# Bench scanner arm for radar inspection

**Who and why**
- We inspect plastic, foam and composite panels at customers' sites, and we build and repair our own equipment.
- Hand-held radar gives uneven pictures. Crews need a six-axis desktop arm that moves a 120 GHz radar head over the sample.

**Volume and cost**
- 50 scanners a year.
- Aim: €12,000 each for parts and assembly.

**Scanning**
- Cover 250 × 250 mm on the bench in front of the arm, with the head looking straight down.
- Separate defects 3 mm apart, with at least 40 mm free under the head.
- Turn the head at least 180° each way about its beam, to change polarisation.
- Return to a spot within ±0.5 mm.
- Every joint reaches 180°/s.
- Carry 0.6 kg at the tool face.
- Include a flat reference for calibration.
- Crews change the front lens by hand.

**Size, mass and supply**
- At most 8.8 kg complete; one person carries it.
- The bolted-down part, with the reference, fits in 140 × 250 mm. Only a stop box may stand beside it; there is no room for a control cabinet.
- 24 V DC, at most 350 W.

**Safety and daily use**
- The arm holds its pose when power fails or the stop is pressed. The stop works even if software hangs.
- No cable outside the arm, where it could drag over samples.
- After six months unplugged, the arm still knows its joint positions.
- Our technicians change any joint's drive on site with hand tools.

**Must fit**
- Bench: four M5 screws.
- Tool face: ISO 9409-1-50-4-M6.
- Tool socket: M8, IEC 61076-2-104.

# The design

## What the scan field asks of the arm

The reference mirror lies in front of the base and ends 130 mm from the J1 axis, so the field starts there. Its far corners are √(380² + 125²) = 400 mm out.

With the head plumb and in focus, the wrist centre is 61.5 + 161 + 50 = 272.5 mm above the bench. J2 is at 249 mm, so nearly all the reach is horizontal. The upper arm is 200 mm. From J3 to the wrist is √(87² + 227.6²) = 244 mm. Together they reach 444 mm.

The 87 mm elbow offset lets the forearm hang beside the J2 barrel when folded. At J3's limit of −3.5° their axes come within 87 − 200 × sin 3.5° = 75 mm. The J2 band takes 39.5 mm of that. A forearm 39 mm in half width would hit it, so it has a waist of about 34 mm. That leaves little over 1 mm, so each casting must be gauged there.

## Choices that shape the arm

| Question | Chosen | Alternative | Why it loses |
|---|---|---|---|
| Reducer | strain wave, 100:1 | planetary | 10 arcmin of play is 444 × 0.0029 = 1.3 mm at the wrist |
| Cables across joints | coils through hollow shafts | slip rings | power and USB rings at six axes cost more and wear; limited travel doesn't need them |
| J5 drive | motor 100 mm up the forearm, 1:1 belt | whole module at the wrist | about 60 mm deep, against 36 mm for reducer and pulley |
| Links | sand castings | milled from solid | the elbow's twice-bent cavity would need split halves |
| Controller | inside the base | cabinet | the brief leaves no bench space |

Cost decides the castings: 50 sets a year don't repay die-casting tools. It also limits the joints to two sizes, large for J1 to J3 and small for J4 to J6.

## Torque, joint by joint

Estimated masses and levers at full stretch, with the 0.6 kg payload added to the radar head, load J2 with 9.81 × (1.90×0.12 + 1.21×0.23 + 1.27×0.36 + 0.86×0.45 + 0.53×0.56 + 0.6×0.505) = 19 N m.

Reaching 180°/s in 0.25 s is 12.6 rad/s². The stretched arm and the reflected rotor make about 1 kg m², which adds 13 N m.

| Axis | Hold | Hold and accelerate | Rated / peak |
|---|---|---|---|
| J1 | 0 | 13 N m | 24 / 37 |
| J2 | 19 N m | 32 N m | 24 / 37 |
| J3 | 8 N m | 14 N m | 24 / 37 |
| J4, J5 | under 2 N m | about 3 N m | 5.4 / 19 |
| J6 | near 0, head on its axis | about 1 N m | 5.4 / 19 |

At 70% gear efficiency J2's motor gives 32 / (100 × 0.7) = 0.46 N m, against 0.6 peak. Holding takes 0.27, against 0.4 rated. At 180°/s the motors turn at 3,000 rpm.

Each motor has a 0.4 N m spring-applied brake, worth 40 N m at the output. Crossed-roller output bearings take the tilting load in one row.

The elbow's neck, Ø72 outside and Ø65 inside, sees 37,000 N mm / 12,300 mm³ = 3 MPa at J3's peak; as-cast A356 yields at about 80 MPa. Load therefore doesn't set the links' 3.5 mm wall.

## Getting power and data to the head

An Ø8.3 tube through each joint passes a harness of up to 3.6 mm and a 2.2 mm USB cable. At J1 to J4 both coil beyond the output; at J5 a slack loop is enough. At J1 about five turns of 21 mm radius open to 26.5 mm over a full turn; a smooth cup allows 27, which a trial must confirm. J6 has no room beyond its output, so its coils stand over its drive board.

Each joint has its own drive board, so the harness carries only supplies, stop line and bus.

## The beam

At 120 GHz the wavelength is 2.5 mm. An objective with 46.6 mm clear width, focused at 50 mm, gives a spot of 2.5 × 50 / 46.6 = 2.7 mm at half power. By Rayleigh's rule, points part at 1.22 × 2.7 = 3.3 mm. The echo's second pass through the lens sharpens that; by how much must be worked out. If too little, the objective must focus nearer. A smaller collimator near the radar chip lets the beam spread until it fills the objective. A printed cage of three struts holds the objective. Its knurled retainer runs on metal threads, because crews will undo it often.

## Materials and processes at 50 a year

| Pieces | Material | Process and what it asks |
|---|---|---|
| Base and five links | A356 | sand-cast round one core each; joint faces milled |
| Motor housings, caps, gear spacers, hubs, collars, thread rings, tool flange, head adapter | 6061-T6 | turned; related seats cut in one chucking |
| Rotor and input shafts | 42CrMo4 | turned, seats ground |
| Cable tubes | 7075-T6 | turned, hard anodised for the seal lip |
| Lids, forearm cover, cable cups, head housing, retainer | resin | printed; supports kept off visible or sliding faces |
| Bands over the hub screws | ABS | printed upright, so the beads follow the spring |
| Bench plate | 6061-T6 | laser-cut, drilled |
| Bottom cover, rear panel | 5052-H32 | laser-cut |
| Mirror | 6061-T6 | milled, polished, plated |
| Lenses | PTFE | turned |
| Stop box | 6063-T6, caps 6061-T6 | sawn extrusions, milled caps |
| Circuit boards | FR4 | etched, reflowed |

Motors, gear sets, bearings, brakes, encoders, seals, belt and pulleys, computer, sockets and stop switch are bought.

## Stopping and waking up

The stop button opens two contacts. Either one cuts the line that feeds brakes and gate drivers, without software. The encoders stay powered.

The release button on the rear panel frees one joint at a time, because with all six brakes open the whole arm would drop. One to six short presses are to choose the joint, by firmware that isn't in the model yet. Holding the button then opens that joint's brake, and letting go closes it. Meanwhile the joint's drive board shorts its motor's windings, which slows the fall.

A 1.2 Ah cell keeps the turn counters alive. At an estimated 30 µA each it lasts 1,200 / (6 × 0.03) = 6,700 h, or nine months. It is changed from outside the base. If the count is lost anyway, paired dimples at each joint show its zero.

## Building and repairing it

1. Each joint except J5 is built as one module on the bench.
2. It is plugged in at its link's mouth, on the cables' slack, then dropped into its bore and held by six M3 screws.
3. With J1 in place, the controller is plugged in while it hangs under the base. Then the bottom cover closes and the bench plate goes on.
4. The links follow outward, on a hub at J1, J2 and J4.
5. At J5, reducer, motor and belt go in separately. Slots in the motor's flange set the belt tension.

For repair, the links beyond a joint come off together.

## Check against the brief

| Target | Verdict |
|---|---|
| 250 × 250 mm field | met: 400 mm needed, 443 mm available at working height |
| 3 mm defects | to be tested; 2.7 mm spot calculated, but 3.3 mm one way by Rayleigh's rule |
| 40 mm free under the head | to be tested; about 49 mm expected |
| Head turns 180° each way | met: 360° |
| ±0.5 mm | to be tested |
| 180°/s, 0.6 kg | to be tested; the torque sums leave room, but the contact force may not |
| Calibration reference | met: 50 × 50 mm mirror |
| Lens changed by hand | met: its knurled Ø72 mm ring unscrews without tools |
| 8.8 kg | missed: estimated 9.8 kg |
| 140 × 250 mm, no cabinet | met: 126 × 218 mm, plugs not counted |
| 24 V, 350 W | to be tested; all motors at rating would take 450 W, so the controller must limit them to 13 A, or 312 W. The 38 W left must feed all else, but the field fuse alone allows 48 W, so that fuse or the motors' limit must come down |
| Holds its pose | met with J5's belt whole: 40 N m against 19; a broken belt needs step 2 below |
| Stop without software | to be tested; the circuit needs no software to cut torque |
| No outside cable on the arm | met: all run through the joints' Ø8.3 tubes |
| Six months unplugged | to be tested; nine months estimated |
| Drive changed on site | to be tested; ordinary hand tools fit, but the USB cable must be drawn out first |
| M5, ISO 9409-1, M8 socket | M5 and M8 met, ISO 9409-1 in part: tools centre in the Ø31.5 recess, as the flange has no Ø63 outer spigot |
| €12,000 | not costed; quotes and assembly hours must be summed before release. Castings, two joint sizes and printed covers serve it |
| 50 a year | open until a stock profile is found for the stop box, or its section redrawn to suit one; no other process needs large batches |

Next steps, all still missing from the model that follows; each holds up its release:
1. The joints have no hard stops, and only the controller keeps the arm off the bench and off itself. An independent monitor must hold the joints in range and stop the arm before it can crush a hand; the contact force has to be measured, and may cost speed.
2. J5's brake sits on the motor's side of the belt, so a broken belt frees the wrist. That brake must move to the reducer's input shaft, at the cost of about 8 mm of depth at the wrist.
3. A joint freed by the release button must sink slowly. The sinking speed has to be tested; until then someone must support the arm.
4. The scanner is 9.8 − 8.8 = 1.0 kg too heavy, and must lose that much plus whatever the other steps add. Base and links weigh 2.77 kg; cast in magnesium they would save 2.77 × (1 − 1.81 / 2.70) = 0.9 kg, but corrosion, threads and price have to be worked out, and the rest found elsewhere.
5. The tool flange needs its Ø63 spigot, and the head's O-ring then a new seat. The guide button's flat begins 3.5 mm above the tool face and the M8 socket 6 mm, so their places have to be worked out together with the spigot's length.

Trade-offs I accept:
- The radar's USB cable runs in one piece through all six joints, so changing a drive means threading it again. If technicians can't do that on site, it needs a plug at each joint.
- A 400 mm panel needs more than one set-up.
- Sound pouring of the five links, and the cables' flex life, must be proved on first samples.

design.py (build123d, millimetres) builds the pieces and their assembly, and ends with product, the parts list, where each made piece names the folder of its shop programs. Its other words: bodies: what moves as one, the first standing still; joins: how the copies of a body hold; joints: a tree, each at 0 in the pose drawn; holds_by: the pair that keeps a setting, or hand, or load; couples: gears, screws, belts and cables; cables: drawn only; order: each copy with the way it comes from, and how far; show: about six seconds of the product at work; stands: false if it is held, hung or bolted down; mounted: what a wall, door or bench holds; beside: lies by the product; yearly: how many are made in a year; spec: the ratings, loads, sizes and flows of such a product; drives: what moves each axis; tools: tool points with their payload; unit: two parts of one bought reducer or screw. Part 1 of 4:

FILE: design.py
"""Sub-THz imaging scanner: a six-axis desktop arm that carries a 120 GHz radar head over the sample."""

import functools
import math
from collections import defaultdict
from types import SimpleNamespace as Sizes

from build123d import *


# ---------------------------------------------------------------- axes
SHOULDER_HEIGHT = 243.3
UPPER_ARM_LENGTH = 200
ELBOW_OFFSET = 87
FOREARM_LENGTH = 227.6
WRIST_LENGTH = 61.5
POSE = (3.5, 16, 42, 0, -26, -40)  # J1 to J6, from the folded zero pose
TRAVEL = ((-360, 360), (-150, 150), (-3.5, 300), (-360, 360), (-124, 124), (-360, 360))
RATIO = 100
SPEED = 180

# ---------------------------------------------------------------- shop sizes
TAP_DRILL = {2: 1.6, 2.5: 2.05, 3: 2.5, 4: 3.3, 5: 4.2, 6: 5}
PITCH = {2: 0.4, 2.5: 0.45, 3: 0.5, 4: 0.7, 5: 0.8, 6: 1}
CLEAR = {2: 2.4, 2.5: 2.9, 3: 3.4, 4: 4.5, 5: 5.5, 6: 6.6}
DRILL_POINT = 118
SLIP = 0.04  # off a shaft that is pushed in or bonded
LOCATE = 0.02  # off a spigot that centres one part of a gear on the next
PRESS, GROUND_PRESS = 0.04, 0.03  # on a turned and on a ground shaft that is pressed in
TIGHT, TIGHT_IN_STEEL, EASY = -0.02, -0.01, 0.02  # on a dowel's hole: the side that keeps it, and the side that slides on
EDGE = 0.4
LEAD = 0.5  # lead-in chamfers
WALL = 3.5  # of the cast links

# ---------------------------------------------------------------- joint modules: z runs toward the output, whose face is z = 0
LARGE = Sizes(name="Large", rated=24, peak=37, case=62, flange=75, mount_pcd=68, case_pcd=55, race=44, ring=9, boss=2.2, cup=43.2, spigot=47, rim=-33.5,
              spacer=14.5, case_screw=35, screw=4, out_pcd=30, flex_pcd=19, flex_screw=10, stator=52, stack=20, magnet=30, cap_pcd=57, pilot=5, shunt=5)
SMALL = Sizes(name="Small", rated=5.4, peak=19, case=55, flange=68, mount_pcd=61, case_pcd=48, race=36, ring=8, boss=2, cup=35.6, spigot=40, rim=-17,
              spacer=0, case_screw=20, screw=3, out_pcd=25, flex_pcd=17, flex_screw=8, stator=43, stack=12, magnet=26, cap_pcd=49, pilot=2, shunt=10)
FLANGE_FRONT, SEAT = -1, -7  # faces of the output bearing's flange
HEAD_SEAT = -4.3  # floor of its counterbores
SPLINE_WIDTH, SPIGOT_DEPTH, CAM_FRONT, CAM_BACK, CAM_HUB = 4.5, 1.5, 4.5, -1, 17
CASE_CORD, CASE_GROOVE, CASE_GROOVE_WIDTH = 1, 0.8, 1.4  # the O-rings between the rings of a gear's case
FLEX_PILOT, FLEX_DOWELS = 12, 3
DOWEL_D, DOWEL_LENGTH, DOWEL_ANGLE = 3, 6, 30
DOWEL_SLOT = (3.6, DOWEL_D + EASY)  # in the bearing's flange, long toward the axis: the skirt centres a module, and the dowel only clocks it
TUBE_D, TUBE_PLAY, TUBE_BORE, PILOT_D = 10, 0.05, 8.3, 16
# Motor housings and rotor shafts have z = 0 on the housing's rim.
HOUSING_FLOOR, FRONT_BEARING, STATOR_SEAT, COIL = -1.6, -2.4, -11, 2.5
BALL_BORE, BALL_D, BALL_WIDTH, BALL_LIP = 15, 24, 5, 22  # bearing 6802
SLIM_D, SLIM_WIDTH, SLIM_LIP = 21, 4, 19.5  # bearing 6702
SHAFT_BORE, NOSE_D, MAGNET_BORE, RING_BORE = 11, 14, 17, 13
SEAL_WIDTH = 3  # of the shaft seal, which shares the cam's bore with the shaft's nose
NOSE_END = CAM_FRONT - SEAL_WIDTH - 0.1
GROUND_SEATS = NOSE_SEAT, JOURNAL = NOSE_D + GROUND_PRESS, BALL_BORE + 0.01
BALL_SEAT, FLOATING_SEAT, SLIM_SEAT = BALL_D - 0.01, BALL_D + 0.01, SLIM_D + 0.03  # pressed, sliding, bonded
PRELOAD = Sizes(bore=20, d=23.8, thick=0.3, waves=4, fitted=1, free=1.8)  # the wave spring behind the rear bearing
CAP_FLANGE, CAP_SPIGOT, CAP_SCREW_ANGLE = 4, 2, 30
BRAKE_D, BRAKE_WIDTH, BRAKE_PCD, ENCODER_WIDTH = 38, 8, 32, 3.5
LEAD_HOLE_D, LEAD_HOLE_X, LEAD_SLOT, GROMMET_LIP = 5, -17.5, 3, 0.4
STANDOFF_PCD, STANDOFF_HEIGHT, STANDOFF_STUD = 46, 14, 3.5
BOARD, DRIVE_BOARD_D, DRIVE_BOARD_BORE, NOTCH_DEPTH, NOTCH_WIDTH = 1.6, 54, 12, 14, 6
BUSH_BORE, GUIDE_THICK, GUIDE_WIDTH, SADDLE, SADDLE_X, SADDLE_TOP = 8, 1.2, 5, (5, 10), 11, 5.2  # the cable guide; z = 0 under the drive board
TIE_WIDTH, TIE_THICK = 2.5, 0.9
HUB_D, HUB_HEIGHT, HUB_FLOOR, HUB_BORE, HUB_SCREWS = 66, 14, 4, 52, 6.2
HUB_SCREW_ANGLE = 30  # no screw points along the upper arm, so that drill and driver pass its J3 boss
CUP_D, CUP_WALL, CUP_FLOOR, CUP_TOP, CUP_HOLE = 60, 1.2, 9, 39, 39  # the liner on a hub, in which the cables' coils swell and shrink
SKIRT_GAP, SKIRT_BORE, SKIRT_STOP = 0.5, 62, 4
OVERLAP = 4  # how far a neck's or a skirt's wall runs on inside the shell that it hangs on
SEAT_RING, FLANGE_PLAY = 8.5, 0.6  # thickness of the ring that carries a module; room round a sunk flange

# ---------------------------------------------------------------- bands and collars
BAND_WALL, BAND_GAP, BAND_SPLIT, BAND_GRIP, BAND_SLOT = 1.25, 0.2, 0.4, 0.5, 13
PIP_D, PIP_HEIGHT, PIP_FROM_EDGE, PIP_ANGLE = 3, 0.8, 4, 210
# Each axis has a pair of dimples at the back, which stand in line at its zero. They give the turn count again if it is lost:
# the encoder repeats every 3.6 degrees, which is 2.3 mm or more at the marks
MARK_D, MARK_DEPTH, MARK_FROM_EDGE, REAR_MARK, TOOL_MARK = 2, 0.6, 3, -90, -135
J1_SPLIT, J2_SPLIT, J4_SPLIT = 12, 30, -80
BIG_BAND = Sizes(d=79, width=33.5, sense=1, mark=90)  # a band's mark is so many degrees from its split
ROLL_BAND = Sizes(d=78, width=51.2, sense=-1, mark=180)
SHOULDER_COLLAR = Sizes(d=79, shown=17.5, length=32.5, mark=J2_SPLIT + BIG_BAND.mark)
ELBOW_COLLAR = Sizes(d=82, shown=20, length=20, mark=REAR_MARK)

# ---------------------------------------------------------------- bench plate, mirror, base
PLATE, PLATE_WIDTH, PLATE_FRONT, PLATE_BACK, PLATE_CORNER = 6, 120, -80, 88, 12
BENCH_HOLES = [(x, y) for x in (-41, 41) for y in (-70, 79)]
MIRROR, MIRROR_THICK, MIRROR_X = 50, 6.5, -18
MIRROR_PINS, MIRROR_PIN_LENGTH, MIRROR_PIN_ROOM = [(x, PLATE / 2) for x in (-15, 15)], 16, 0.2
FOOT, FOOT_WIDTH, FOOT_FRONT, FOOT_BACK, FOOT_CORNER, FOOT_ROUND, FLARE = 6, 124, -62, 74, 7, 1.5, 4  # the back as cast
BASE_BOLTS = [(x, y) for x in (-52, 52) for y in (-50, 60)]
SPOT_FACE_D, SPOT_FACE_Z = 12, 5.5
BOX_R, BOX_HEIGHT, BOX_SIDE, BAY_HALF, BASE_BACK, BASE_WALL, DRAFT = 61, 77, 45, 43, 70, 4, 1
COLUMN_D, COLUMN_TOP = 79, 136
HATCH_D, HATCH_BORE, HATCH_PCD, HATCH_DEPTH, HATCH_SHEET, SHEET = 112, 97, 104, 2.7, 2.5, 2
WINDOW, PANEL, PANEL_Z = (66, 50), (80, 64), 40
PANEL_SCREWS = [(x, y) for x in (-36.5, 36.5) for y in (-20, 20)]
SOCKETS = {"Power": (21, -12, 16), "Stop": (-22, -13, 12), "Network": (19, 12, 20), "USB": (-2, -13, 12)}  # x, y, thread
RELEASE_AT, RELEASE_D = (-12, -1), 8  # the button that frees the brakes
PANEL_NUTS = {8: (10, 2), 12: (14, 3), 16: (19, 3), 20: (23, 3)}  # across flats, height
IO_AT, IO_CUTOUT = (-14, 12), (30, 12)
CELL_D, CELL_LENGTH, CELL_TOP = 14.5, 25.2, -3  # the encoders' backup cell, size 1/2 AA
CELL_AT, CELL_SPOT_FACE, CELL_BOSS_D, CELL_BOSS = (-58.5, 20, 53), 26, 30, 5  # its holder's seat in the left wall
HOLDER_THREAD, HOLDER_CAP_THREAD, HOLDER_FLANGE, HOLDER_END = 20, 16, 3, -30
CELL_SPRING = Sizes(bore=8, d=12, thick=0.15, waves=3, fitted=1.2, free=2.4)  # the contact under the holder's cap
CONTROLLER_D, CONTROLLER_POSTS, POST_HEIGHT = 94, 82, 10
RESISTOR, RESISTOR_THICK, RESISTOR_HOLE, RESISTOR_AT = (16, 10.4), 3.2, 3.7, (-8, -24)  # TO-220, placed by its hole
COMPUTER, COMPUTER_AT, COMPUTER_HOLES, COMPUTER_HEADER = 44, (0, -20.5), 37, 18

# ---------------------------------------------------------------- links
# A link's skin flows along guide rows. A row is one section: two opposite points (x, z), the half width across,
# the fullness toward each point (2 is an ellipse), and how far from the first point it is widest.
SHOULDER_FOOT, SHOULDER_FACE = -73, 21.5
SHOULDER_ROWS = [
    (39.5, SHOULDER_FOOT, -39.5, SHOULDER_FOOT, 39.5, 2, 2, 0.5),
    (39.5, -64, -39.5, -62, 39.5, 2, 2, 0.5),
    (32, -53, -40, -40, 40, 2, 2.1, 0.5),
    (22, -47, -40, 0, 40, 2, 2.5, 0.5),
    (19, -43, -40, 39, 40, 2, 2.4, 0.5),
    (19.5, -40.5, -4, 39.5, 40, 2, 2.1, 0.5),
    (20.5, -39.5, 12, 39.5, 39.5, 2, 2, 0.5),
    (SHOULDER_FACE, -39.5, SHOULDER_FACE, 39.5, 39.5, 2, 2, 0.5)]
UPPER_ARM_FOOT, UPPER_ARM_FACE = 73.3, 67.5
UPPER_ARM_ROWS = [
    (UPPER_ARM_FOOT, 39.5, UPPER_ARM_FOOT, -39.5, 39.5, 2, 2, 0.5),
    (80, 40, 86, -39.5, 39.5, 2, 2, 0.5),
    (87, 44, 111, -39, 40, 2, 2, 0.5),
    (90, 53, 134, -23, 39, 2.2, 2.2, 0.5),
    (92, 66, 139, 28, 38, 2.4, 2.4, 0.5),
    (94, 100, 141, 100, 37.5, 2.5, 2.5, 0.5),
    (94, 134, 144, 175, 38, 2.4, 2.4, 0.5),
    (91, 150, 141, 229, 41, 2.2, 2.2, 0.5),
    (83, 157, 112, 248, 42, 2, 2.1, 0.5),
    (74, 159, 84, 243, 41.5, 2, 2, 0.5),
    (UPPER_ARM_FACE, 159, UPPER_ARM_FACE, 241, 41, 2, 2, 0.5)]
FOREARM_TOP, FOREARM_FACE, COVER_SEAM, COVER_WALL = 140.6, 35.6, 52, 2
FOREARM_ROWS = [
    (39, FOREARM_TOP, -39, FOREARM_TOP, 39, 2, 2, 0.5),
    (39, 138.5, -39, 126, 39, 2, 2, 0.5),
    (39.5, 137.5, -42, 96, 39, 2, 2, 0.5),
    (41, 137.5, -41, 55, 39, 2, 2.1, 0.5),
    (43, 138, 5, 60, 39, 2.1, 2.3, 0.5),
    (53, 138, 34, 61, 39, 2.1, 2.3, 0.5),
    (77, 130, 38, 59, 39, 2.2, 2.6, 0.6),
    (78, 88, 38, 55, 37, 2.2, 3.2, 0.65),
    (80, 30, 38, 48, 33, 2.1, 3.2, 0.65),  # the waist that lets the folded forearm pass the J2 band
    (78, -28, 38, 41, 34.5, 2.1, 2.8, 0.62),
    (55, -38, 37.5, 38, 37, 2, 2.2, 0.53),
    (43, -37, 36.5, 37, 37, 2, 2, 0.5),
    (FOREARM_FACE, -37, FOREARM_FACE, 37, 37, 2, 2, 0.5)]
WRIST_FOOT, WRIST_FACE, WRIST_D = -41.4, 35, 74
WRIST_ROWS = [
    (37, WRIST_FOOT, -37, WRIST_FOOT, 37, 2, 2, 0.5),
    (37, -40.2, -37.5, -28, 37, 2, 2, 0.5),
    (36.7, -39.2, -39, 1, 37.5, 2, 2.1, 0.5),
    (36.3, -38.3, -39, 39, 38.5, 2, 2.2, 0.5),
    (35.9, -37.6, 0, 44.5, 38, 2, 2, 0.5),
    (35.4, -37.1, 24, 37, 37, 2, 2, 0.5),
    (WRIST_FACE, -37, WRIST_FACE, 37, 37, 2, 2, 0.5)]
# The elbow bends twice, so its rows give both points and the half width in x, y and z.
ELBOW_FACE, ELBOW_FOOT, ELBOW_NECK, NECK_D, NECK_FILLET = 47, -35, -52, 72, 1.5
ELBOW_ROWS = [
    (ELBOW_FACE, -41, 0, ELBOW_FACE, 41, 0, 0, 0, 41, 2, 2, 0.5),
    (42, -41, 0, 30, 41.5, 0, 0, 0, 41.3, 2, 2, 0.5),
    (37, -41.5, 0, -5, 43, 0, 0, 0, 42, 2, 2, 0.5),
    (35, -43, 0, -40, 39, 0, 0, 0, 43, 2, 2.4, 0.5),
    (34, -46, 1, -40, -15, 1, 0, 0, 39, 2.1, 2.4, 0.5),
    (35, -54, 2, -40, -50, 2, 0, -12, 34, 2.1, 2.2, 0.5),
    (35, -82, 1, -40, -84, 1, 0, -38, 31, 2, 2, 0.5),
    (37, -86, -14, -40, -87, -14, 0, -39, 17, 2, 2, 0.5),
    (39, -87, -28, -39, -87, -28, 0, -39, 5, 2, 2, 0.5),
    (39, -ELBOW_OFFSET, ELBOW_FOOT, -39, -ELBOW_OFFSET, ELBOW_FOOT, 0, -39, 0, 2, 2, 0.5)]

# Each joint's output face, in the link that holds the module
J1_OUT = COLUMN_TOP - SEAT
J2_OUT = SHOULDER_FACE + SHOULDER_COLLAR.length - SEAT
J3_OUT = UPPER_ARM_FACE - ELBOW_COLLAR.length + SEAT
J4_OUT = ELBOW_NECK + SEAT
J5_OUT, J6_OUT = 33, -45
ELBOW_WEB, WRIST_WEB, RUN_GAP = 5, 3.5, 0.7  # the walls that are screwed to J3 and J5; room round a turning flange
# J5 belt drive: two 40-tooth 2GT pulleys, 100 apart
BELT_CENTRES, PULLEY_TEETH, PULLEY_D, PULLEY_FLANGE, PULLEY_WIDTH, BELT_WIDTH, BELT_THICK = 100, 40, 24.96, 28, 8.1, 6, 0.65
GEAR_CAP_FLANGE, DECK, DECK_BORE, DECK_PCD, EAR_D, EAR, EAR_FLAT, TENSION = 7.5, 7, 58, 63, 69, 3, 29, 1.5
GEAR_CAP_END = FRONT_BEARING - 2 * SLIM_WIDTH
MOTOR_PULLEY_END = CAM_BACK + PULLEY_WIDTH
CIRCLIP = Sizes(bore=13.4, d=17.6, thick=1, groove=1.1, land=1.2)  # DIN 471, 14 x 1
GUARD_D, GUARD_GAP, GUARD_THICK, GUARD_WIDTH, GUARD_FOOT = 31, 0.8, 1.6, 20, 2.2
GUARD_SCREW_X, GUARD_SCREW_Y, GUARD_EDGE = -21.5, 7, 5  # the foot reaches two screw diameters past its screws
GUARD_SCREWS = [(GUARD_SCREW_X, y) for y in (-GUARD_SCREW_Y, GUARD_SCREW_Y)]
PITCH_MOTOR_RIM = J5_OUT - SMALL.rim - GEAR_CAP_END - CAM_BACK
COVER_SCREWS, COVER_SCREW_SEAT = [(y, z) for y in (-26, 26) for z in (36, 62)], 47
COVER_SCREW_LEAN = 10  # the pair beside the barrel leans away from it, which lets drill and driver in

# Service lids: the seat's plane faces outward, with its x along the lid's length.
LID_GAP, LID_LEDGE, LID_FLOOR = 0.3, 4, 2
SHOULDER_LID = Sizes(seat=Plane((-34, 0, -3), (0, 0, 1), (-1, 0, 0)), size=(52, 44), opening=(34, 34),
                     screws=[(x, y) for x in (-19, 19) for y in (-9, 9)])
UPPER_ARM_LID = Sizes(seat=Plane((133, 0, 124), (0, 0, 1), (1, 0, 0)), size=(180, 44), opening=(164, 28),
                      screws=[(-86, 0), (86, 0)])
ELBOW_LID = Sizes(seat=Plane((-27, 0, 0), (0, -1, 0), (-1, 0, 0)), size=(53, 53), opening=(39, 39),
                  screws=[(x, y) for x in (-16, 16) for y in (-16, 16)])
WRIST_LID = Sizes(seat=Plane((-32.2, 0, 0), (0, 0, 1), (-1, 0, 0)), size=(52, 36), opening=(33, 33),
                  screws=[(x, y) for x in (-19, 19) for y in (-7, 7)])

# ---------------------------------------------------------------- tool flange (ISO 9409-1-50-4-M6): z = 0 is the tool face
TOOL_D, TOOL_HEIGHT, TOOL_BORE, TOOL_FLOOR, TOOL_BOSS = 74, 19.5, 69.5, 9, 34
TOOL_TOP = WRIST_LENGTH + J6_OUT
ISO_PCD, ISO_RECESS, ISO_RECESS_DEPTH, ISO_DOWEL = 50, 31.5, 6, 6
TOOL_COUNTERBORE, TOOL_HEAD_SEAT = 6.2, 9.1  # the screw heads lie under the recess's floor, just inside its wall
BUTTON, BUTTON_CORNER, BUTTON_Z, BUTTON_BACK, BUTTON_FACE = (22, 9.5), 4, 9.5, 29, 36.5
BUTTON_FLAT, BUTTON_FLAT_WIDTH = 34.5, 12  # the flat that the key stands in
TOOL_POCKET_D, TOOL_POCKET_FLAT, TOOL_POCKET_CORNER = 69, 31, 5  # the board's room leaves a wall behind that flat
TOOL_SOCKET_D, TOOL_SOCKET_Z, TOOL_SOCKET_BACK, TOOL_SOCKET_THREAD, TOOL_SOCKET_DEPTH = 10, 11, 27, 8, 7
TOOL_BOARD_D, TOOL_BOARD_BORE, TOOL_BOARD_PCD, TOOL_BOARD_ANGLES, SPACER = 68, 36, 60, (0, 180), 1

# ---------------------------------------------------------------- radar head: z = 0 on the tool face, the lenses below it
ADAPTER_THICK, ADAPTER_SPIGOT, ADAPTER_BORE, RADAR_PCD, RADAR_BOARD_D = 6, 5, 12, 37, 46
ADAPTER_PLAY = 0.12  # off the spigot (d9), so that it goes in together with the dowel
HEAD_THREAD, FINE_PITCH, SLEEVE_BORE, INSERT_D, INSERT_HEIGHT, GLUE_GAP = 62, 1, 57, 66, 7, 0.3
HEAD_CORD, HEAD_GROOVE, HEAD_GROOVE_D = 2, 1.55, 67.4  # an O-ring over the insert, squeezed against the tool face, locks the head's thread
HEAD_D, HEAD_EDGE, HEAD_STRAIGHT, HEAD_NOSE = 71, 0.9, -36, [(69, -44), (62, -51.5), (45, -61.5)]
# The collimator leaves the beam spreading just enough to fill the objective, which focuses it at the 50 mm working distance.
COLLIMATOR = Sizes(d=40, clear=36.6, edge=4.5, sags=(0, 8.4), conic=-0.5, land=3.6, seat=-59.5)
OBJECTIVE = Sizes(d=50.8, clear=46.6, edge=5, sags=(8, 4), conic=-9, land=4, seat=-153)
LENS_PLAY, LENS_RING_D, LENS_RING_HEIGHT = 0.4, 44, 5
CAGE_RING_D, CAGE_RING_TOP, CAGE_RING_FOOT, CAGE_END, CAGE_BORE = 70, -143, -151, -159.5, 47
RETAINER_D, RETAINER_TOP, RETAINER_FOOT, KNURL_TEETH, KNURL_ROWS, KNURL_DEPTH = 72, -151.4, -162, 64, 6, 0.8
STRUTS, STRUT_START, STRUT_CREST, STRUT_ROOT = 3, 70, 35.2, 24.5
# A strut's guide rows: degrees wound down from its start, z of its crest, and its root's reach above and below the crest.
STRUT_ROWS = [(0, -38, 2, 8), (60, -41, 2, 8), (120, -45, 2, 8), (180, -52, 2.5, 8), (240, -60.5, 3.5, 7), (300, -71.5, 5, 6),
              (360, -89, 5.5, 6), (420, -113, 7, 7), (460, -138, 8, 8), (484, -157, 8, 8)]

# ---------------------------------------------------------------- wiring
POWER_D, HARNESS_D, WRIST_HARNESS_D, THIN_D, CORE_D, LEAD_D, STOP_CABLE_D, BEND = 4, 3.6, 3, 2.2, 1.1, 1.2, 6, 3.1  # bends are BEND diameters in radius
LANE, LANE_Z, MOUTH_Z = 3.1, SADDLE_TOP + 1.9, BOARD + 1.5  # where the harnesses lie on a saddle, beside the radar's cable; height of a socket's mouth
# The harness and the radar's cable: their place in a tube (radius, angle) and on the saddle before it, and their coils. A cable rises out of
# the tube in one sweep to its coil's radius; pitch and flare are what each turn adds to height and radius. J6's coils are cones, under the wrist's dome.
SWEEP, SWEEP_DEPTH = 130, 3  # degrees round; how far inside the tube's mouth it begins
BUS = Sizes(d=HARNESS_D, offset=(2, 120), tie=(SADDLE_X, -LANE), radius=21, rise=19, pitch=3.8, flare=0)
DATA = Sizes(d=THIN_D, offset=(2.7, 235), tie=(SADDLE_X - 2, 0), radius=15, rise=19, pitch=2.8, flare=0)
TOOL_BUS = Sizes(d=THIN_D, offset=(2.4, 210), start=5.5, radius=12, rise=13, pitch=-2.1, flare=2)
TOOL_DATA = Sizes(d=THIN_D, offset=(2.4, 120), start=3, radius=11, rise=12.5, pitch=-1.9, flare=1.8)
# Each board's sockets: the middle of the mouth, and for a lying socket the way it faces.
DRIVE_PLUGS = {"motor": (-15, 5.3, -90), "encoder": (-18.6, -5, 90), "brake": (-10.1, -5, 90)}
HARNESS_PLUGS = [(16.8, 30), (16.8, 65), (19.2, 97)]  # radius and angle of a drive's incoming sockets: power, power and signals
CONTROLLER_PLUGS = {"power": (-17, 37), "stop": (17, 37), "signals": (1, 39), "release": (4.8, 31.5), "computer": (-28, -7), "cell": (-27, 3.3),
                    "base": (27.2, -11), "trunk": (37.5, -11), "harness": (28.5, -21)}
RESISTOR_PLUG, RADAR_PLUG = (30, 0, 180), (0, -4.6)
TOOL_PLUGS = {"in": (19, 11, -150), "button": (-11, -22, 0), "socket": (-15, 20, 0)}

# ---------------------------------------------------------------- stop box
STOP_AT, STOP_SIDE, STOP_LENGTH, STOP_WALL, STOP_CORNER, STOP_SCREWS = (114, 25, 27), 46, 51, 2.5, 4, 37.5
STOP_CAP, STOP_FOOT, STOP_FOOT_REACH, STOP_SLOT, STOP_HEAD_SEAT, STOP_POCKET = 4, 4, 10, 5, 1.6, 3.75
STOP_THREAD, STOP_HOLE, STOP_KEY, STOP_KEY_REACH = 16, 16.2, 1.7, 17.9  # the keyed mounting hole D16 of IEC 60947-5-1
STOP_BUTTON_D, STOP_COLLAR_D, STOP_COLLAR_TEETH, STOP_STROKE, GLAND_D = 31, 23.5, 36, 3.5, 12
STOP_BLOCK_D, STOP_BLOCK_END, STOP_LAP, STOP_LAP_PLAY = 15, -26, 2, 0.2  # the contact block; the lid's lip inside the box
STOP_SEAM, STOP_GROOVES, STOP_GROOVE, STOP_ROUND = 11, (14, 16), 0.5, 2  # the lid's seam down each side, the pairs along the top, and the caps' edges
FRONT_SLOTS, REAR_SLOTS = (0,), (-16, 16)  # the rear pair, beside the gland


# ================================================================ modelling helpers
def polar(pcd, count, start=0):
    """Spots evenly spaced on a circle."""
    return [at_angle(pcd / 2, start + k * 360 / count) for k in range(count)]


def at_angle(radius, angle):
    return radius * math.cos(math.radians(angle)), radius * math.sin(math.radians(angle))


def level(z, plane=Plane.XY, facing=1):
    """The plane z above another; facing -1 looks the other way."""
    return Plane(plane.origin + plane.z_dir * z, plane.x_dir, plane.z_dir * facing)


def chamfered(outline):
    """An outline of (diameter, z) corners, with a chamfer drawn wherever a corner has a third number."""
    points = []
    for k, (d, z, *size) in enumerate(outline):
        for near_d, near_z, *_ in (outline[k - 1], outline[(k + 1) % len(outline)]) if size else ():
            share = size[0] / math.hypot((near_d - d) / 2, near_z - z)
            points.append((d + (near_d - d) * share, z + (near_z - z) * share))
        points += [] if size else [(d, z)]
    return points


def turn(outline, plane=Plane.XY, mode=Mode.ADD):
    """Revolves an outline of (diameter, z) corners about the plane's normal."""
    with BuildSketch(Plane(plane.origin, plane.x_dir, -plane.y_dir)) as half:
        Polygon(*[(d / 2, z) for d, z in chamfered(outline)], align=None)
    revolve(half.sketch, Axis(plane.origin, plane.z_dir), mode=mode)


def ring(bore, d, z0, z1, plane=Plane.XY, mode=Mode.ADD):
    turn([(bore, z0), (d, z0), (d, z1), (bore, z1)], plane, mode)


def posts(spots, d, z0, z1, plane=Plane.XY, mode=Mode.ADD):
    with BuildSketch(level(z0, plane)) as circles:
        with Locations(*spots):
            Circle(d / 2)
    extrude(circles.sketch, z1 - z0, dir=plane.z_dir, mode=mode)


def oblong(size, z0, z1, plane=Plane.XY, grow=0, mode=Mode.ADD):
    """A prism with round ends, size long and wide; round if the two are equal."""
    length, width = (v + 2 * grow for v in size)
    with BuildSketch(level(z0, plane)) as outline:
        SlotOverall(length, width) if length > width else Circle(width / 2)
    extrude(outline.sketch, z1 - z0, dir=plane.z_dir, mode=mode)


def block(size, z0, z1, plane=Plane.XY, at=(0, 0), corner=0, mode=Mode.ADD):
    with BuildSketch(level(z0, plane)) as outline:
        with Locations(at):
            RectangleRounded(*size, corner) if corner else Rectangle(*size)
    extrude(outline.sketch, z1 - z0, dir=plane.z_dir, mode=mode)


def holes(plane, spots, d, depth, **more):
    """Rows of a hole table: drilled from the plane against its normal, depth to the full diameter."""
    return [dict(at=tuple(plane.from_local_coords(spot)), along=tuple(-plane.z_dir), d=d, depth=depth, **more) for spot in spots]


def tapped(plane, spots, size, length):
    return holes(plane, spots, TAP_DRILL[size], round(length + 3 * PITCH[size], 1), tap=size, tap_depth=length)


def reamed(plane, spots, size, length, over=0):
    return holes(plane, spots, size - (0.1 if size < 4 else 0.2), length + 0.8, ream=size + over)


def radial(plane, d, z, count, start=0):
    """Planes that face outward, evenly round a cylinder."""
    return [Plane(plane.from_local_coords((*spot, z)), plane.z_dir, plane.from_local_coords(spot) - plane.origin) for spot in polar(d, count, start)]


def zero_mark(plane, d, z, angle, depth=MARK_DEPTH):
    """A dimple in a round face about the plane's normal, as a row of a hole table."""
    return holes(radial(Plane(plane.location * Rot(0, 0, angle)), d, z, 1)[0], [(0, 0)], MARK_D, depth)


def drill(table):
    """Cuts the holes of a table; threads stand at their major diameter."""
    cutters = []
    for hole in table:
        r, depth = hole.get("ream", hole["d"]) / 2, hole["depth"]
        wide, deep = hole.get("tap", 2 * r) / 2, hole.get("tap_depth", depth)
        sink = hole.get("countersink", 0) / 2
        side = [(sink, 1), (sink, 0), (wide, wide - sink)] if sink else [(wide, 1)]
        side += [(wide, -deep), (r, -deep), (r, -depth)] if wide > r else [(r, -depth)]
        point = r / math.tan(math.radians(DRILL_POINT / 2))
        half = Face(Wire.make_polygon([(x, 0, z) for x, z in [(0, 1), *side, (0, -depth - point)]]))
        cutters.append(Plane(hole["at"], z_dir=-Vector(hole["along"])) * Solid.revolve(half, 360, Axis.Z))
    add(cutters, mode=Mode.SUBTRACT)


def guided(rows, steps):
    """Rows at even steps along the cubic B-spline that the given rows guide; the first and last are kept."""
    spans = len(rows) - 3
    knots = [0] * 3 + list(range(spans + 1)) + [spans] * 3
    out = []
    for i in range(spans * steps + 1):
        t = i / steps
        k = min(int(t), spans - 1)
        near = list(rows[k:k + 4])
        for depth in (1, 2, 3):
            for j in range(3, depth - 1, -1):
                share = (t - knots[k + j]) / (knots[k + j + 4 - depth] - knots[k + j])
                near[j] = [a + (b - a) * share for a, b in zip(near[j - 1], near[j])]
        out.append(near[3])
    return out


def section(row, count=24):
    """Points round one section of a link."""
    if len(row) == 8:
        row = (row[0], 0, row[1], row[2], 0, row[3], 0, row[4], 0, *row[5:])
    first, second, across = Vector(*row[0:3]), Vector(*row[3:6]), Vector(*row[6:9])
    middle = first + (second - first) * row[11]
    points = []
    for c, s in polar(2, count):
        toward, n = (first, row[9]) if c > 0 else (second, row[10])
        points.append(middle + ((toward - middle) * abs(c) + across * s) / (abs(c) ** n + abs(s) ** n) ** (1 / n))
    return points


@functools.cache
def _lofted(rows, wall):
    grid, wires = [section(row) for row in guided(rows, 4)], []
    count, half = len(grid[0]), len(grid[0]) // 2
    hand = math.copysign(1, (grid[0][half + 1] - grid[0][half - 1]).cross(grid[1][half] - grid[0][half]).dot(grid[0][half] - grid[0][0]))
    for i, points in enumerate(grid):
        moved = []
        for j, point in enumerate(points):
            along = grid[i + 1][j] - grid[i - 1][j] if 0 < i < len(grid) - 1 else (points[half] - points[0]).cross(points[half // 2] - points[0]) * -hand
            moved.append(point - (points[(j + 1) % count] - points[j - 1]).cross(along).normalized() * wall * hand)
        ways = [(8 * (moved[j + 1] - moved[j - 1]) - (moved[j + 2] - moved[j - 2])) / 12 for j in (0, half)]
        wires.append(Wire([Edge.make_spline(moved[:half + 1], ways, parameters=list(range(half + 1)), scale=False),
                           Edge.make_spline([*moved[half:], moved[0]], [way / 2 for way in ways[::-1]], parameters=list(range(0, count + 1, 2)), scale=False)]))
    return Solid.make_loft(wires)


def skin(rows, wall=0):
    """A link's outer body, or with a wall the room inside it."""
    return _lofted(tuple(rows), wall)


# ================================================================ standard parts
SCREW_HEADS = {"ISO4762": {2: (3.8, 2), 2.5: (4.5, 2.5), 3: (5.5, 3), 4: (7, 4), 5: (8.5, 5)},
               "ISO7380": {2.5: (4.7, 1.4), 3: (5.7, 1.65), 4: (7.6, 2.2), 6: (10.5, 3.3)},
               "ISO10642": {3: (6.72, 1.86), 4: (8.96, 2.48)}, "TAPPING": {2.2: (4.2, 1.8), 2.9: (5.5, 2.4)}}


@functools.cache
def make_screw(standard, size, length):
    d, height = SCREW_HEADS[standard][size]
    shank = [(0, -length), (size, -length, 0.1 * size)]
    head = {"ISO4762": [(size, 0), (d, 0), (d, height, 0.1 * height), (0, height)],
            "ISO7380": [(size, 0), (d, 0), (d, 0.15 * height), (0.9 * d, 0.4 * height), (0.4 * d, height), (0, height)],
            "ISO10642": [(size, -height), (d, 0), (0, 0)],
            "TAPPING": [(size, 0), (d, 0), (d, 0.55 * height), (0.65 * d, height), (0, height)]}[standard]
    top = head[-1][1]
    with BuildPart() as screw:
        turn(([(0, -length), (0.2 * size, -length), (size, 0.8 * size - length)] if standard == "TAPPING" else shank) + head)
        with BuildSketch(level(top)):
            if standard == "TAPPING":
                Rectangle(0.55 * d, 0.13 * d)
                Rectangle(0.13 * d, 0.55 * d)
            else:
                RegularPolygon((0.4 if standard == "ISO4762" else 0.31) * size, 6, major_radius=False)
        extrude(amount=-0.55 * height, mode=Mode.SUBTRACT)
    return screw.part


def make_ring(bore, d, width, edge=0.15):
    """A washer, a spacer, a magnet ring or one ring of a ball bearing."""
    with BuildPart() as part:
        turn([(bore, 0, edge), (d, 0, edge), (d, width, edge), (bore, width, edge)])
    return part.part


def make_dowel(d, length):
    with BuildPart() as dowel:
        turn([(0, 0), (d, 0, 0.3), (d, length, 0.3), (0, length)])
    return dowel.part


def make_o_ring(bore, cord):
    with BuildPart() as o_ring:
        Torus((bore + cord) / 2, cord / 2)
    return o_ring.part


def make_bearing_ring(bore, d, balls):
    """A ring of the sealed 6802. The balls are drawn as one torus on the outer ring, in the inner ring's track"""
    with BuildPart() as part:
        add(make_ring(bore, d, BALL_WIDTH))
        with Locations((0, 0, BALL_WIDTH / 2)):
            Torus((BALL_BORE + BALL_D) / 4, 1.25 if balls else 1.3, mode=Mode.ADD if balls else Mode.SUBTRACT)
        for z in (0.2, BALL_WIDTH - 0.7) if balls else ():
            ring(BALL_BORE + 3.3, d - 1, z, z + 0.5)
    return part.part


def make_wave_spring(w=PRELOAD, sink=0.1):
    """A split wave spring. It is drawn a little into the two faces that it presses, not at its free height"""
    sections = []
    for angle in range(3, 358, 6):
        z = (w.fitted + 2 * sink - w.thick) * (1 + math.sin(math.radians(w.waves * angle))) / 2 - sink
        corners = [(w.bore, z), (w.d, z), (w.d, z + w.thick), (w.bore, z + w.thick)]
        sections.append(Wire.make_polygon([(*at_angle(d / 2, angle), height) for d, height in corners]))
    with BuildPart() as spring:
        add(Solid.make_loft(sections))
    return spring.part


def make_grommet(bore, hole, length, lip):
    """A rubber sleeve with a lip at each end; z = 0 on the wall's face."""
    d = hole + 2 * lip
    with BuildPart() as grommet:
        turn([(bore, -lip, lip / 4), (d, -lip, lip / 2), (d, 0), (hole, 0), (hole, length), (d, length), (d, length + lip, lip / 2), (bore, length + lip, lip / 4)])
    return grommet.part


def make_cable_tie(size):
    """Drawn shut round a saddle and the cables on it, whose width and height are size; it lies along z, and y = 0 under the saddle."""
    width, height = size
    with BuildPart() as tie:
        block((width + 2 * TIE_THICK, height + 2 * TIE_THICK), -TIE_WIDTH / 2, TIE_WIDTH / 2, at=(0, height / 2), corner=TIE_THICK + 0.2)
        block((3, 4), -2, 2, at=(width / 2 + 1.5, height + TIE_THICK - 2), corner=0.5)
        block(size, -2, 2, at=(0, height / 2), mode=Mode.SUBTRACT)
    return tie.part


def make_nut(thread, across, height):
    with BuildPart() as nut:
        with BuildSketch():
            RegularPolygon(across / 2, 6, major_radius=False)
            Circle(thread / 2, mode=Mode.SUBTRACT)
        extrude(amount=height)
    return nut.part


def make_circlip(c=CIRCLIP):
    """Drawn as it sits in its groove, and of even width"""
    lugs = [(c.bore / 2 + 1.7, y) for y in (-2.2, 2.2)]
    with BuildPart() as clip:
        ring(c.bore, c.d, 0, c.thick)
        posts(lugs, 3.6, 0, c.thick)
        posts(lugs, 1.7, 0, c.thick, mode=Mode.SUBTRACT)
        block((c.d, 1.2), 0, c.thick, at=(c.d / 2, 0), mode=Mode.SUBTRACT)
    return clip.part


def make_standoff():
    """Hexagon standoff M2.5, male and female."""
    with BuildPart() as standoff:
        with BuildSketch():
            RegularPolygon(2, 6, major_radius=False, rotation=30)
        extrude(amount=STANDOFF_HEIGHT)
        ring(0, 2.5, -STANDOFF_STUD, 0)
        ring(0, 2.5, STANDOFF_HEIGHT - 6, STANDOFF_HEIGHT, mode=Mode.SUBTRACT)
    return standoff.part


# ================================================================ joint modules: bought parts, all
def housing_end(s):
    """z of a motor housing's rear face, from its rim."""
    return STATOR_SEAT - s.stack


def rear_bearing(s):
    """z of the rear bearing's front face, from the housing's rim."""
    return housing_end(s) + CAP_SPIGOT + PRELOAD.fitted


def tube_end(s):
    """z of a cable tube's rear end, just short of the cable guide."""
    return s.rim + housing_end(s) - CAP_FLANGE - STANDOFF_HEIGHT + 0.5


def flex_dowel_end(s):
    """z of the dowels' rear ends, just inside the flexspline's boss."""
    return 0.2 - s.ring - s.boss


def output_spots(s):
    return polar(s.out_pcd, 6)


def output_dowel(s):
    return [at_angle(s.out_pcd / 2, DOWEL_ANGLE)]


def flex_dowels(s):
    """They carry the flexspline's torque, with its screws."""
    return polar(s.flex_pcd, FLEX_DOWELS)


def mount_spots(s):
    return polar(s.mount_pcd, 6, 30)


def mount_dowel(s):
    return [(-s.mount_pcd / 2, 0)]


def sealed_spigot(s, z, way):
    """Corners of an O-ring groove and a centring spigot on the face at z, from the outside inward; way is where the spigot points."""
    groove, floor = s.spigot + 0.6, z - way * CASE_GROOVE
    return [(groove + 2 * CASE_GROOVE_WIDTH, z), (groove + 2 * CASE_GROOVE_WIDTH, floor), (groove, floor), (groove, z),
            (s.spigot - LOCATE, z), (s.spigot - LOCATE, z + way * SPIGOT_DEPTH, 0.3)]


def make_output_inner(s):
    """Inner ring of the crossed roller bearing, with a spigot that centres the flexspline. Without the rollers and their track"""
    end = flex_dowel_end(s)
    with BuildPart() as inner:
        turn([(TUBE_D, 0, 0.3), (s.race, 0, 0.3), (s.race, -s.ring, 0.3), (FLEX_PILOT - LOCATE, -s.ring), (FLEX_PILOT - LOCATE, end, 0.3), (TUBE_D, end)])
        posts(output_spots(s) + polar(s.flex_pcd, 6, 30), s.screw, -s.ring, 0, mode=Mode.SUBTRACT)
        posts(output_dowel(s), DOWEL_D + TIGHT_IN_STEEL, -DOWEL_LENGTH / 2, 0, mode=Mode.SUBTRACT)
        posts(flex_dowels(s), DOWEL_D + TIGHT_IN_STEEL, -s.ring, end + DOWEL_LENGTH, mode=Mode.SUBTRACT)
    return inner.part


def make_output_outer(s):
    """Flanged outer ring of the crossed roller bearing. Its skirt is centred in the spacer, or without one on the circular spline's spigot."""
    end, bore = s.rim + SPLINE_WIDTH + s.spacer, s.cup + 1.2
    pilot = ([*sealed_spigot(s, end, -1), (bore, end - SPIGOT_DEPTH)] if s.spacer
             else [(s.spigot, end, 0.3), (s.spigot, end - HOUSING_FLOOR), (bore, end - HOUSING_FLOOR)])
    with BuildPart() as outer:
        turn([(s.race + 4, FLANGE_FRONT), (s.flange, FLANGE_FRONT, 0.3), (s.flange, SEAT, 0.3), (s.case - SLIP, SEAT), (s.case - SLIP, end, 0.3),
              *pilot, (bore, -s.ring), (s.race + 0.1, -s.ring), (s.race + 0.1, -3.5), (s.race + 4, -3.5)])
        posts(mount_spots(s) + polar(s.case_pcd, 6), CLEAR[3], end, 0, mode=Mode.SUBTRACT)
        posts(mount_spots(s) + polar(s.case_pcd, 6), 5.8, HEAD_SEAT, 0, mode=Mode.SUBTRACT)
        oblong(DOWEL_SLOT, SEAT, SEAT + DOWEL_LENGTH / 2 + 0.5, Plane(Pos(*mount_dowel(s)[0])), mode=Mode.SUBTRACT)
    return outer.part


def make_lip_seal(s):
    with BuildPart() as seal:
        turn([(s.race + 4.2, -1.2), (s.race + 4.2, -3.5, 0.2), (s.race + 2.8, -3.5), (s.race + 2.8, -2.1), (s.race + 1.4, -2.1),
              (s.race + 0.8, -3.2), (s.race - 0.2, -3), (s.race + 0.6, -1.2)])
    return seal.part


def make_shaft_seal():
    """It turns with the cam and runs on the cable tube, with its lip toward the grease; z = 0 on its back."""
    with BuildPart() as seal:
        turn([(NOSE_D + 0.1, 0, 0.3), (NOSE_D + 0.1, SEAL_WIDTH), (NOSE_D - 1.2, SEAL_WIDTH), (NOSE_D - 1.2, 0.8), (TUBE_D + 1.8, 0.8),
              (TUBE_D + 0.9, SEAL_WIDTH - 0.3), (TUBE_D - 0.25, SEAL_WIDTH - 0.6), (TUBE_D + 0.8, 0)])
    return seal.part


def make_flexspline(s):
    """The thin cup, drawn round and without its teeth"""
    front, end = -s.ring - s.boss, s.rim + CAM_BACK
    with BuildPart() as cup:
        turn([(FLEX_PILOT, -s.ring, 0.2), (s.flex_pcd + 8, -s.ring), (s.flex_pcd + 8, -s.ring - 0.5), (s.cup, -s.ring - 0.5, 0.6), (s.cup, end),
              (s.cup - 1, end), (s.cup - 1, -s.ring - 1, 0.4), (s.flex_pcd + 8, -s.ring - 1), (s.flex_pcd + 8, front), (FLEX_PILOT, front)])
        posts(polar(s.flex_pcd, 6, 30), CLEAR[s.screw], front, 0, mode=Mode.SUBTRACT)
        posts(flex_dowels(s), DOWEL_D + EASY, front, 0, mode=Mode.SUBTRACT)
    return cup.part


def make_circular_spline(s):
    """The rigid ring, with a spigot and an O-ring groove on each face; z = 0 on the housing's rim. Without its teeth"""
    with BuildPart() as spline:
        turn([(s.cup + 0.2, SPLINE_WIDTH + SPIGOT_DEPTH), *sealed_spigot(s, SPLINE_WIDTH, 1)[::-1], (s.case - 0.1, SPLINE_WIDTH, 0.3),
              (s.case - 0.1, 0, 0.3), *sealed_spigot(s, 0, -1), (s.cup + 0.2, -SPIGOT_DEPTH)])
        posts(polar(s.case_pcd, 6), CLEAR[3], 0, SPLINE_WIDTH, mode=Mode.SUBTRACT)
    return spline.part


def make_wave_generator(s):
    """z = 0 on the housing's rim; its hub reaches back to the bearing. The oval cam and its thin ball bearing are drawn as one round piece"""
    front, d = CAM_FRONT, s.cup - 1.1
    with BuildPart() as cam:
        turn([(NOSE_D, front, 0.3), (d - 6, front), (d - 6, front - 1), (d - 2, front - 1), (d - 2, front), (d, front, 0.3), (d, CAM_BACK, 0.3),
              (CAM_HUB, CAM_BACK), (CAM_HUB, FRONT_BEARING), (NOSE_D, FRONT_BEARING, 0.2)])
        posts(polar((NOSE_D + d - 6) / 2, 8), 3, CAM_BACK, front, mode=Mode.SUBTRACT)
    return cam.part


def make_stator(s):
    """Laminations with twelve coils; z = 0 on the housing's rim."""
    back, bore = STATOR_SEAT - s.stack + 2 * COIL, s.magnet + 0.8
    with BuildPart() as stator:
        ring(bore, s.stator - SLIP, back, STATOR_SEAT)
        with BuildSketch(level(back - COIL)):
            with PolarLocations((bore + s.stator - 4) / 4, 12):
                RectangleRounded((s.stator - bore) / 2 - 3.4, 0.22 * bore, 1.5)
        extrude(amount=s.stack)
    return stator.part


def make_rotor_magnet(s):
    return make_ring(MAGNET_BORE, s.magnet, s.stack - 2 * COIL + 1)


def make_brake_body():
    """Spring-applied brake: coil, armature and pressure plate round the disc's slot. z = 0 on the rear cap."""
    with BuildPart() as brake:
        turn([(17, 0), (BRAKE_D, 0), (BRAKE_D, BRAKE_WIDTH), (17, BRAKE_WIDTH), (17, 6.85), (28, 6.85), (28, 5.15), (17, 5.15)])
        posts(polar(BRAKE_PCD, 3), CLEAR[2.5], 0, BRAKE_WIDTH, mode=Mode.SUBTRACT)
        posts([(LEAD_HOLE_X - 0.5, 0)], LEAD_HOLE_D + 2, 0, BRAKE_WIDTH, mode=Mode.SUBTRACT)
    return brake.part


def make_brake_disc():
    """The hub is pressed on the shaft, and the disc floats on it; drawn as one piece"""
    with BuildPart() as disc:
        turn([(NOSE_D, 0, 0.2), (16.5, 0), (16.5, 5.25), (27, 5.25), (27, 6.75), (16.5, 6.75), (16.5, 7.5), (NOSE_D, 7.5)])
    return disc.part


def make_encoder_head():
    with BuildPart() as head:
        ring(21, BRAKE_D, 0, ENCODER_WIDTH)
        posts(polar(BRAKE_PCD, 3), CLEAR[2.5], 0, ENCODER_WIDTH, mode=Mode.SUBTRACT)
        posts([(LEAD_HOLE_X - 0.5, 0)], LEAD_HOLE_D + 2, 0, ENCODER_WIDTH, mode=Mode.SUBTRACT)
    return head.part


def make_pulley(hub, flanges):
    """2GT pulley, with one flange or two; z = 0 on the hub's face, which is hub further out than usual."""
    start, end = hub + 1.1, hub + PULLEY_WIDTH
    stop = end - 0.6 * (flanges - 1)
    outer = [(PULLEY_D, stop), (PULLEY_FLANGE, stop), (PULLEY_FLANGE, end)] if flanges == 2 else [(PULLEY_D, end)]
    with BuildPart() as pulley:
        turn([(NOSE_D, 0, 0.3), (16.5, 0), (16.5, start - 0.6), (PULLEY_FLANGE, start - 0.6), (PULLEY_FLANGE, start), (PULLEY_D, start), *outer, (NOSE_D, end)])
        posts(polar(PULLEY_D - 0.3, PULLEY_TEETH), 1.2, start, stop, mode=Mode.SUBTRACT)
    return pulley.part

def make_belt():
    """Drawn as its back, without the teeth"""
    size = (BELT_CENTRES + PULLEY_D, PULLEY_D)
    with BuildPart() as belt:
        oblong(size, 0, BELT_WIDTH, grow=BELT_THICK)
        oblong(size, 0, BELT_WIDTH, mode=Mode.SUBTRACT)
    return belt.part


# ================================================================ joint modules: made parts, all
def motor_bores(s, front):
    """Stator seat, bearing seat and lip, from the rear face to the front one."""
    back = FRONT_BEARING - BALL_WIDTH
    return [(s.stator, housing_end(s), LEAD), (s.stator, STATOR_SEAT), (s.stator - 3, STATOR_SEAT), (s.stator - 3, back),
            (BALL_SEAT, back, 0.3), (BALL_SEAT, FRONT_BEARING), (BALL_LIP, FRONT_BEARING), (BALL_LIP, front)]


def housing_outline(s):
    return [(s.spigot, HOUSING_FLOOR), (s.spigot, 0, 0.3), (s.case - 0.2, 0, EDGE), (s.case - 0.2, housing_end(s), LEAD), *motor_bores(s, HOUSING_FLOOR)]


def cap_spots(s):
    """As seen from the rear."""
    return polar(s.cap_pcd, 3, CAP_SCREW_ANGLE)


def cap_screw_holes(s):
    return tapped(level(housing_end(s), facing=-1), cap_spots(s), 2.5, 5)


def housing_holes(s):
    return tapped(Plane.XY, polar(s.case_pcd, 6), 3, round(s.case_screw - HEAD_SEAT + s.rim + 0.9, 1)) + cap_screw_holes(s)


def make_motor_housing(s):
    with BuildPart() as housing:
        turn(housing_outline(s))
        drill(housing_holes(s))
    return housing.part


def spacer_outline(s=LARGE):
    return [(s.spigot, 0, 0.3), (s.case - 0.2, 0, EDGE), (s.case - 0.2, s.spacer, EDGE), (s.spigot, s.spacer, 0.3)]


def spacer_holes(s=LARGE):
    return holes(level(s.spacer), polar(s.case_pcd, 6), CLEAR[3], s.spacer + 0.5)


def make_gear_spacer():
    """Makes room for the large gear's long cup; its one bore centres the output bearing on the circular spline."""
    with BuildPart() as spacer:
        turn(spacer_outline())
        drill(spacer_holes())
    return spacer.part


EAR_BACK = COVER_SEAM - PITCH_MOTOR_RIM


def pitch_housing_outline(s=SMALL):
    return [(s.case - 0.2, HOUSING_FLOOR, EDGE), (s.case - 0.2, EAR_BACK + EAR), (EAR_D, EAR_BACK + EAR, 1.5), (EAR_D, EAR_BACK, EDGE),
            (s.case - 0.2, EAR_BACK), (s.case - 0.2, housing_end(s), LEAD), *motor_bores(s, HOUSING_FLOOR)]


def make_pitch_motor_housing():
    """The J5 motor's housing; the slots in its flange set the belt's tension, and a flat and a chamfer clear the cover."""
    with BuildPart() as housing:
        turn(pitch_housing_outline())
        with BuildSketch(level(EAR_BACK)):
            with Locations(*polar(DECK_PCD, 4, 45)):
                SlotCenterToCenter(TENSION, 3)
        extrude(amount=EAR, mode=Mode.SUBTRACT)
        split(bisect_by=Plane.YZ.offset(EAR_FLAT), keep=Keep.BOTTOM)
        drill(cap_screw_holes(SMALL))
    return housing.part


def cap_outline(s):
    """z = 0 on the housing's rear face. The bearing slides in its seat, against the wave spring on the lip."""
    back = CAP_SPIGOT - BALL_WIDTH
    return [(FLOATING_SEAT, CAP_SPIGOT, 0.3), (s.stator - SLIP, CAP_SPIGOT, 0.3), (s.stator - SLIP, 0), (s.case - 0.2, 0, 0.2), (s.case - 0.2, -CAP_FLANGE, EDGE),
            (PRELOAD.bore, -CAP_FLANGE), (PRELOAD.bore, back), (FLOATING_SEAT, back)]


def cap_holes(s):
    back, thick = level(-CAP_FLANGE, facing=-1), CAP_FLANGE + CAP_SPIGOT
    return (holes(back, cap_spots(s), CLEAR[2.5], CAP_FLANGE + 0.5) + holes(back, [(LEAD_HOLE_X, 0)], LEAD_HOLE_D, thick + 0.5)
            + tapped(back, polar(BRAKE_PCD, 3) + polar(STANDOFF_PCD, 3), 2.5, thick + 1))


def make_rear_cap(s):
    """The motor's lead is laid in through the slot, with its plug on."""
    with BuildPart() as cap:
        turn(cap_outline(s))
        drill(cap_holes(s))
        block((s.case / 2, LEAD_SLOT), -CAP_FLANGE, CAP_SPIGOT, at=(LEAD_HOLE_X - s.case / 4, 0), mode=Mode.SUBTRACT)
    return cap.part


def shaft_outline(s, tip=NOSE_END):
    """From the front: seat of the cam or pulley, bearing, magnet collar and seat, bearing, brake hub, encoder ring."""
    front, cap = FRONT_BEARING - BALL_WIDTH, housing_end(s) - CAP_FLANGE
    back, end = rear_bearing(s), cap - BRAKE_WIDTH - ENCODER_WIDTH
    nose, journal, seat = NOSE_SEAT, JOURNAL, MAGNET_BORE - SLIP
    return [(SHAFT_BORE, tip), (nose, tip, 0.3), (nose, FRONT_BEARING), (journal, FRONT_BEARING, 0.2), (journal, front),
            (seat, front), (seat, front - 1), (19, front - 1), (19, STATOR_SEAT + 0.5), (seat, STATOR_SEAT + 0.5), (seat, back, 0.2),
            (journal, back), (journal, cap, 0.2), (nose, cap), (nose, cap - BRAKE_WIDTH, 0.2), (RING_BORE - SLIP, cap - BRAKE_WIDTH),
            (RING_BORE - SLIP, end, 0.3), (SHAFT_BORE, end)]


def make_rotor_shaft(s):
    with BuildPart() as shaft:
        turn(shaft_outline(s))
    return shaft.part


CIRCLIP_GROOVE = (MOTOR_PULLEY_END, MOTOR_PULLEY_END + CIRCLIP.groove)
PITCH_SHAFT_OUTLINE = shaft_outline(SMALL, CIRCLIP_GROOVE[1] + CIRCLIP.land)


def make_pitch_rotor_shaft():
    """Its nose runs through the whole pulley, which a circlip keeps against the shoulder."""
    with BuildPart() as shaft:
        turn(PITCH_SHAFT_OUTLINE)
        ring(CIRCLIP.bore, CIRCLIP.d, *CIRCLIP_GROOVE, mode=Mode.SUBTRACT)
    return shaft.part


def gear_cap_outline(s=SMALL):
    return [(s.spigot, HOUSING_FLOOR), (s.spigot, 0, 0.3), (s.case - 0.2, 0, EDGE), (s.case - 0.2, -GEAR_CAP_FLANGE, 1), (SLIM_D + 7, -GEAR_CAP_FLANGE),
            (SLIM_D + 7, GEAR_CAP_END + 0.2, EDGE), (SLIM_SEAT, GEAR_CAP_END + 0.2, 0.3), (SLIM_SEAT, FRONT_BEARING), (SLIM_LIP, FRONT_BEARING), (SLIM_LIP, HOUSING_FLOOR)]


def gear_cap_holes():
    return tapped(Plane.XY, polar(SMALL.case_pcd, 6), 3, GEAR_CAP_FLANGE + 1) + tapped(level(-GEAR_CAP_FLANGE, facing=-1), GUARD_SCREWS, 2.5, 4.5)


def make_gear_cap():
    """Closes the J5 reducer and carries its input shaft."""
    with BuildPart() as cap:
        turn(gear_cap_outline())
        drill(gear_cap_holes())
    return cap.part


def input_shaft_outline():
    nose, journal, end = NOSE_SEAT, JOURNAL, GEAR_CAP_END - PULLEY_WIDTH
    return [(SHAFT_BORE, NOSE_END), (nose, NOSE_END, 0.3), (nose, FRONT_BEARING), (journal, FRONT_BEARING, 0.2),
            (journal, GEAR_CAP_END + 0.2, 0.2), (nose, GEAR_CAP_END + 0.2), (nose, end, 0.3), (SHAFT_BORE, end)]


def make_input_shaft():
    with BuildPart() as shaft:
        turn(input_shaft_outline())
    return shaft.part


PITCH_TUBE_END = SMALL.rim + GEAR_CAP_END - PULLEY_WIDTH


def tube_outline(s, end):
    """Its collar is the pilot for the next link; both mouths are chamfered for the cables, and its end for the shaft seal's lip."""
    return [(TUBE_BORE, s.pilot, 0.8), (PILOT_D - SLIP, s.pilot, 0.3), (PILOT_D - SLIP, 0), (TUBE_D + PRESS, 0), (TUBE_D + PRESS, -s.ring),
            (TUBE_D - TUBE_PLAY, -s.ring - 0.5), (TUBE_D - TUBE_PLAY, end, 0.3), (TUBE_BORE, end, 0.3)]


def make_cable_tube(s, end):
    with BuildPart() as tube:
        turn(tube_outline(s, end))
    return tube.part


def make_cable_guide():
    """A flared bush keeps the cables off the turning tube's mouth, and a tie holds them on the saddle. Its arm lies under one of the board's screws."""
    top, under, reach = BOARD + GUIDE_THICK, SADDLE_TOP - GUIDE_THICK, STANDOFF_PCD / 2 + 3
    with BuildPart() as guide:
        block((reach, GUIDE_WIDTH), BOARD, top, at=(reach / 2, 0), corner=1.5)
        block((SADDLE[0] + 1, GUIDE_WIDTH), top, under, at=(SADDLE_X, 0))
        block(SADDLE, under, SADDLE_TOP, at=(SADDLE_X, 0), corner=1)
        block((TIE_WIDTH + 0.5, GUIDE_WIDTH), top, under, at=(SADDLE_X, 0), mode=Mode.SUBTRACT)
        turn([(0, 0), (DRIVE_BOARD_BORE - 0.4, 0, 0.3), (DRIVE_BOARD_BORE - 0.4, BOARD), (DRIVE_BOARD_BORE + 2, BOARD), (DRIVE_BOARD_BORE + 2, top), (0, top)])
        turn([(0, 0), (BUSH_BORE + 0.6, 0), (BUSH_BORE, 0.3), (BUSH_BORE, top - 1.4), (BUSH_BORE + 0.6, top - 0.6), (BUSH_BORE + 2.4, top), (0, top)], mode=Mode.SUBTRACT)
        posts([(STANDOFF_PCD / 2, 0)], CLEAR[2.5], BOARD, top, mode=Mode.SUBTRACT)
    return guide.part


GUARD_UNDER = PULLEY_WIDTH - GEAR_CAP_END - GEAR_CAP_FLANGE + GUARD_GAP
GUARD_TOP, GUARD_TIE_X = GUARD_UNDER + GUARD_THICK, -GUARD_D / 2 - 5


def make_pulley_guard():
    """A bridge that carries the cables over the J5 pulley, on a leg between the belt's runs; z = 0 on the gear cap."""
    leg, toe = -GUARD_D / 2, GUARD_SCREW_X - GUARD_EDGE
    with BuildPart() as guard:
        ring(0, GUARD_D, GUARD_UNDER, GUARD_TOP)
        block((GUARD_D / 2, GUARD_WIDTH), GUARD_UNDER, GUARD_TOP, at=(leg / 2, 0))
        block((2, GUARD_WIDTH), 0, GUARD_TOP, at=(leg - 1, 0))
        block((leg - toe, 2 * (GUARD_SCREW_Y + GUARD_EDGE)), 0, GUARD_FOOT, at=((leg + toe) / 2, 0), corner=2)
        block((6, GUIDE_WIDTH), GUARD_UNDER, GUARD_TOP, at=(GUARD_TIE_X, 0))
        block((1.6, GUIDE_WIDTH + 2), GUARD_UNDER, GUARD_TOP, at=(GUARD_TIE_X - 3, 0), corner=0.5)
        turn([(0, GUARD_UNDER), (BUSH_BORE, GUARD_UNDER), (BUSH_BORE + 0.6, GUARD_TOP - 0.6), (BUSH_BORE + 2.4, GUARD_TOP), (0, GUARD_TOP)], mode=Mode.SUBTRACT)
        posts(GUARD_SCREWS, CLEAR[2.5], 0, GUARD_FOOT, mode=Mode.SUBTRACT)
        oblong((2 * CLEAR[4], CLEAR[4]), 0, GUARD_FOOT, Plane(Pos(-(SMALL.case_pcd + CLEAR[4]) / 2, 0)), mode=Mode.SUBTRACT)  # a notch for the tip of a case screw
    return guard.part
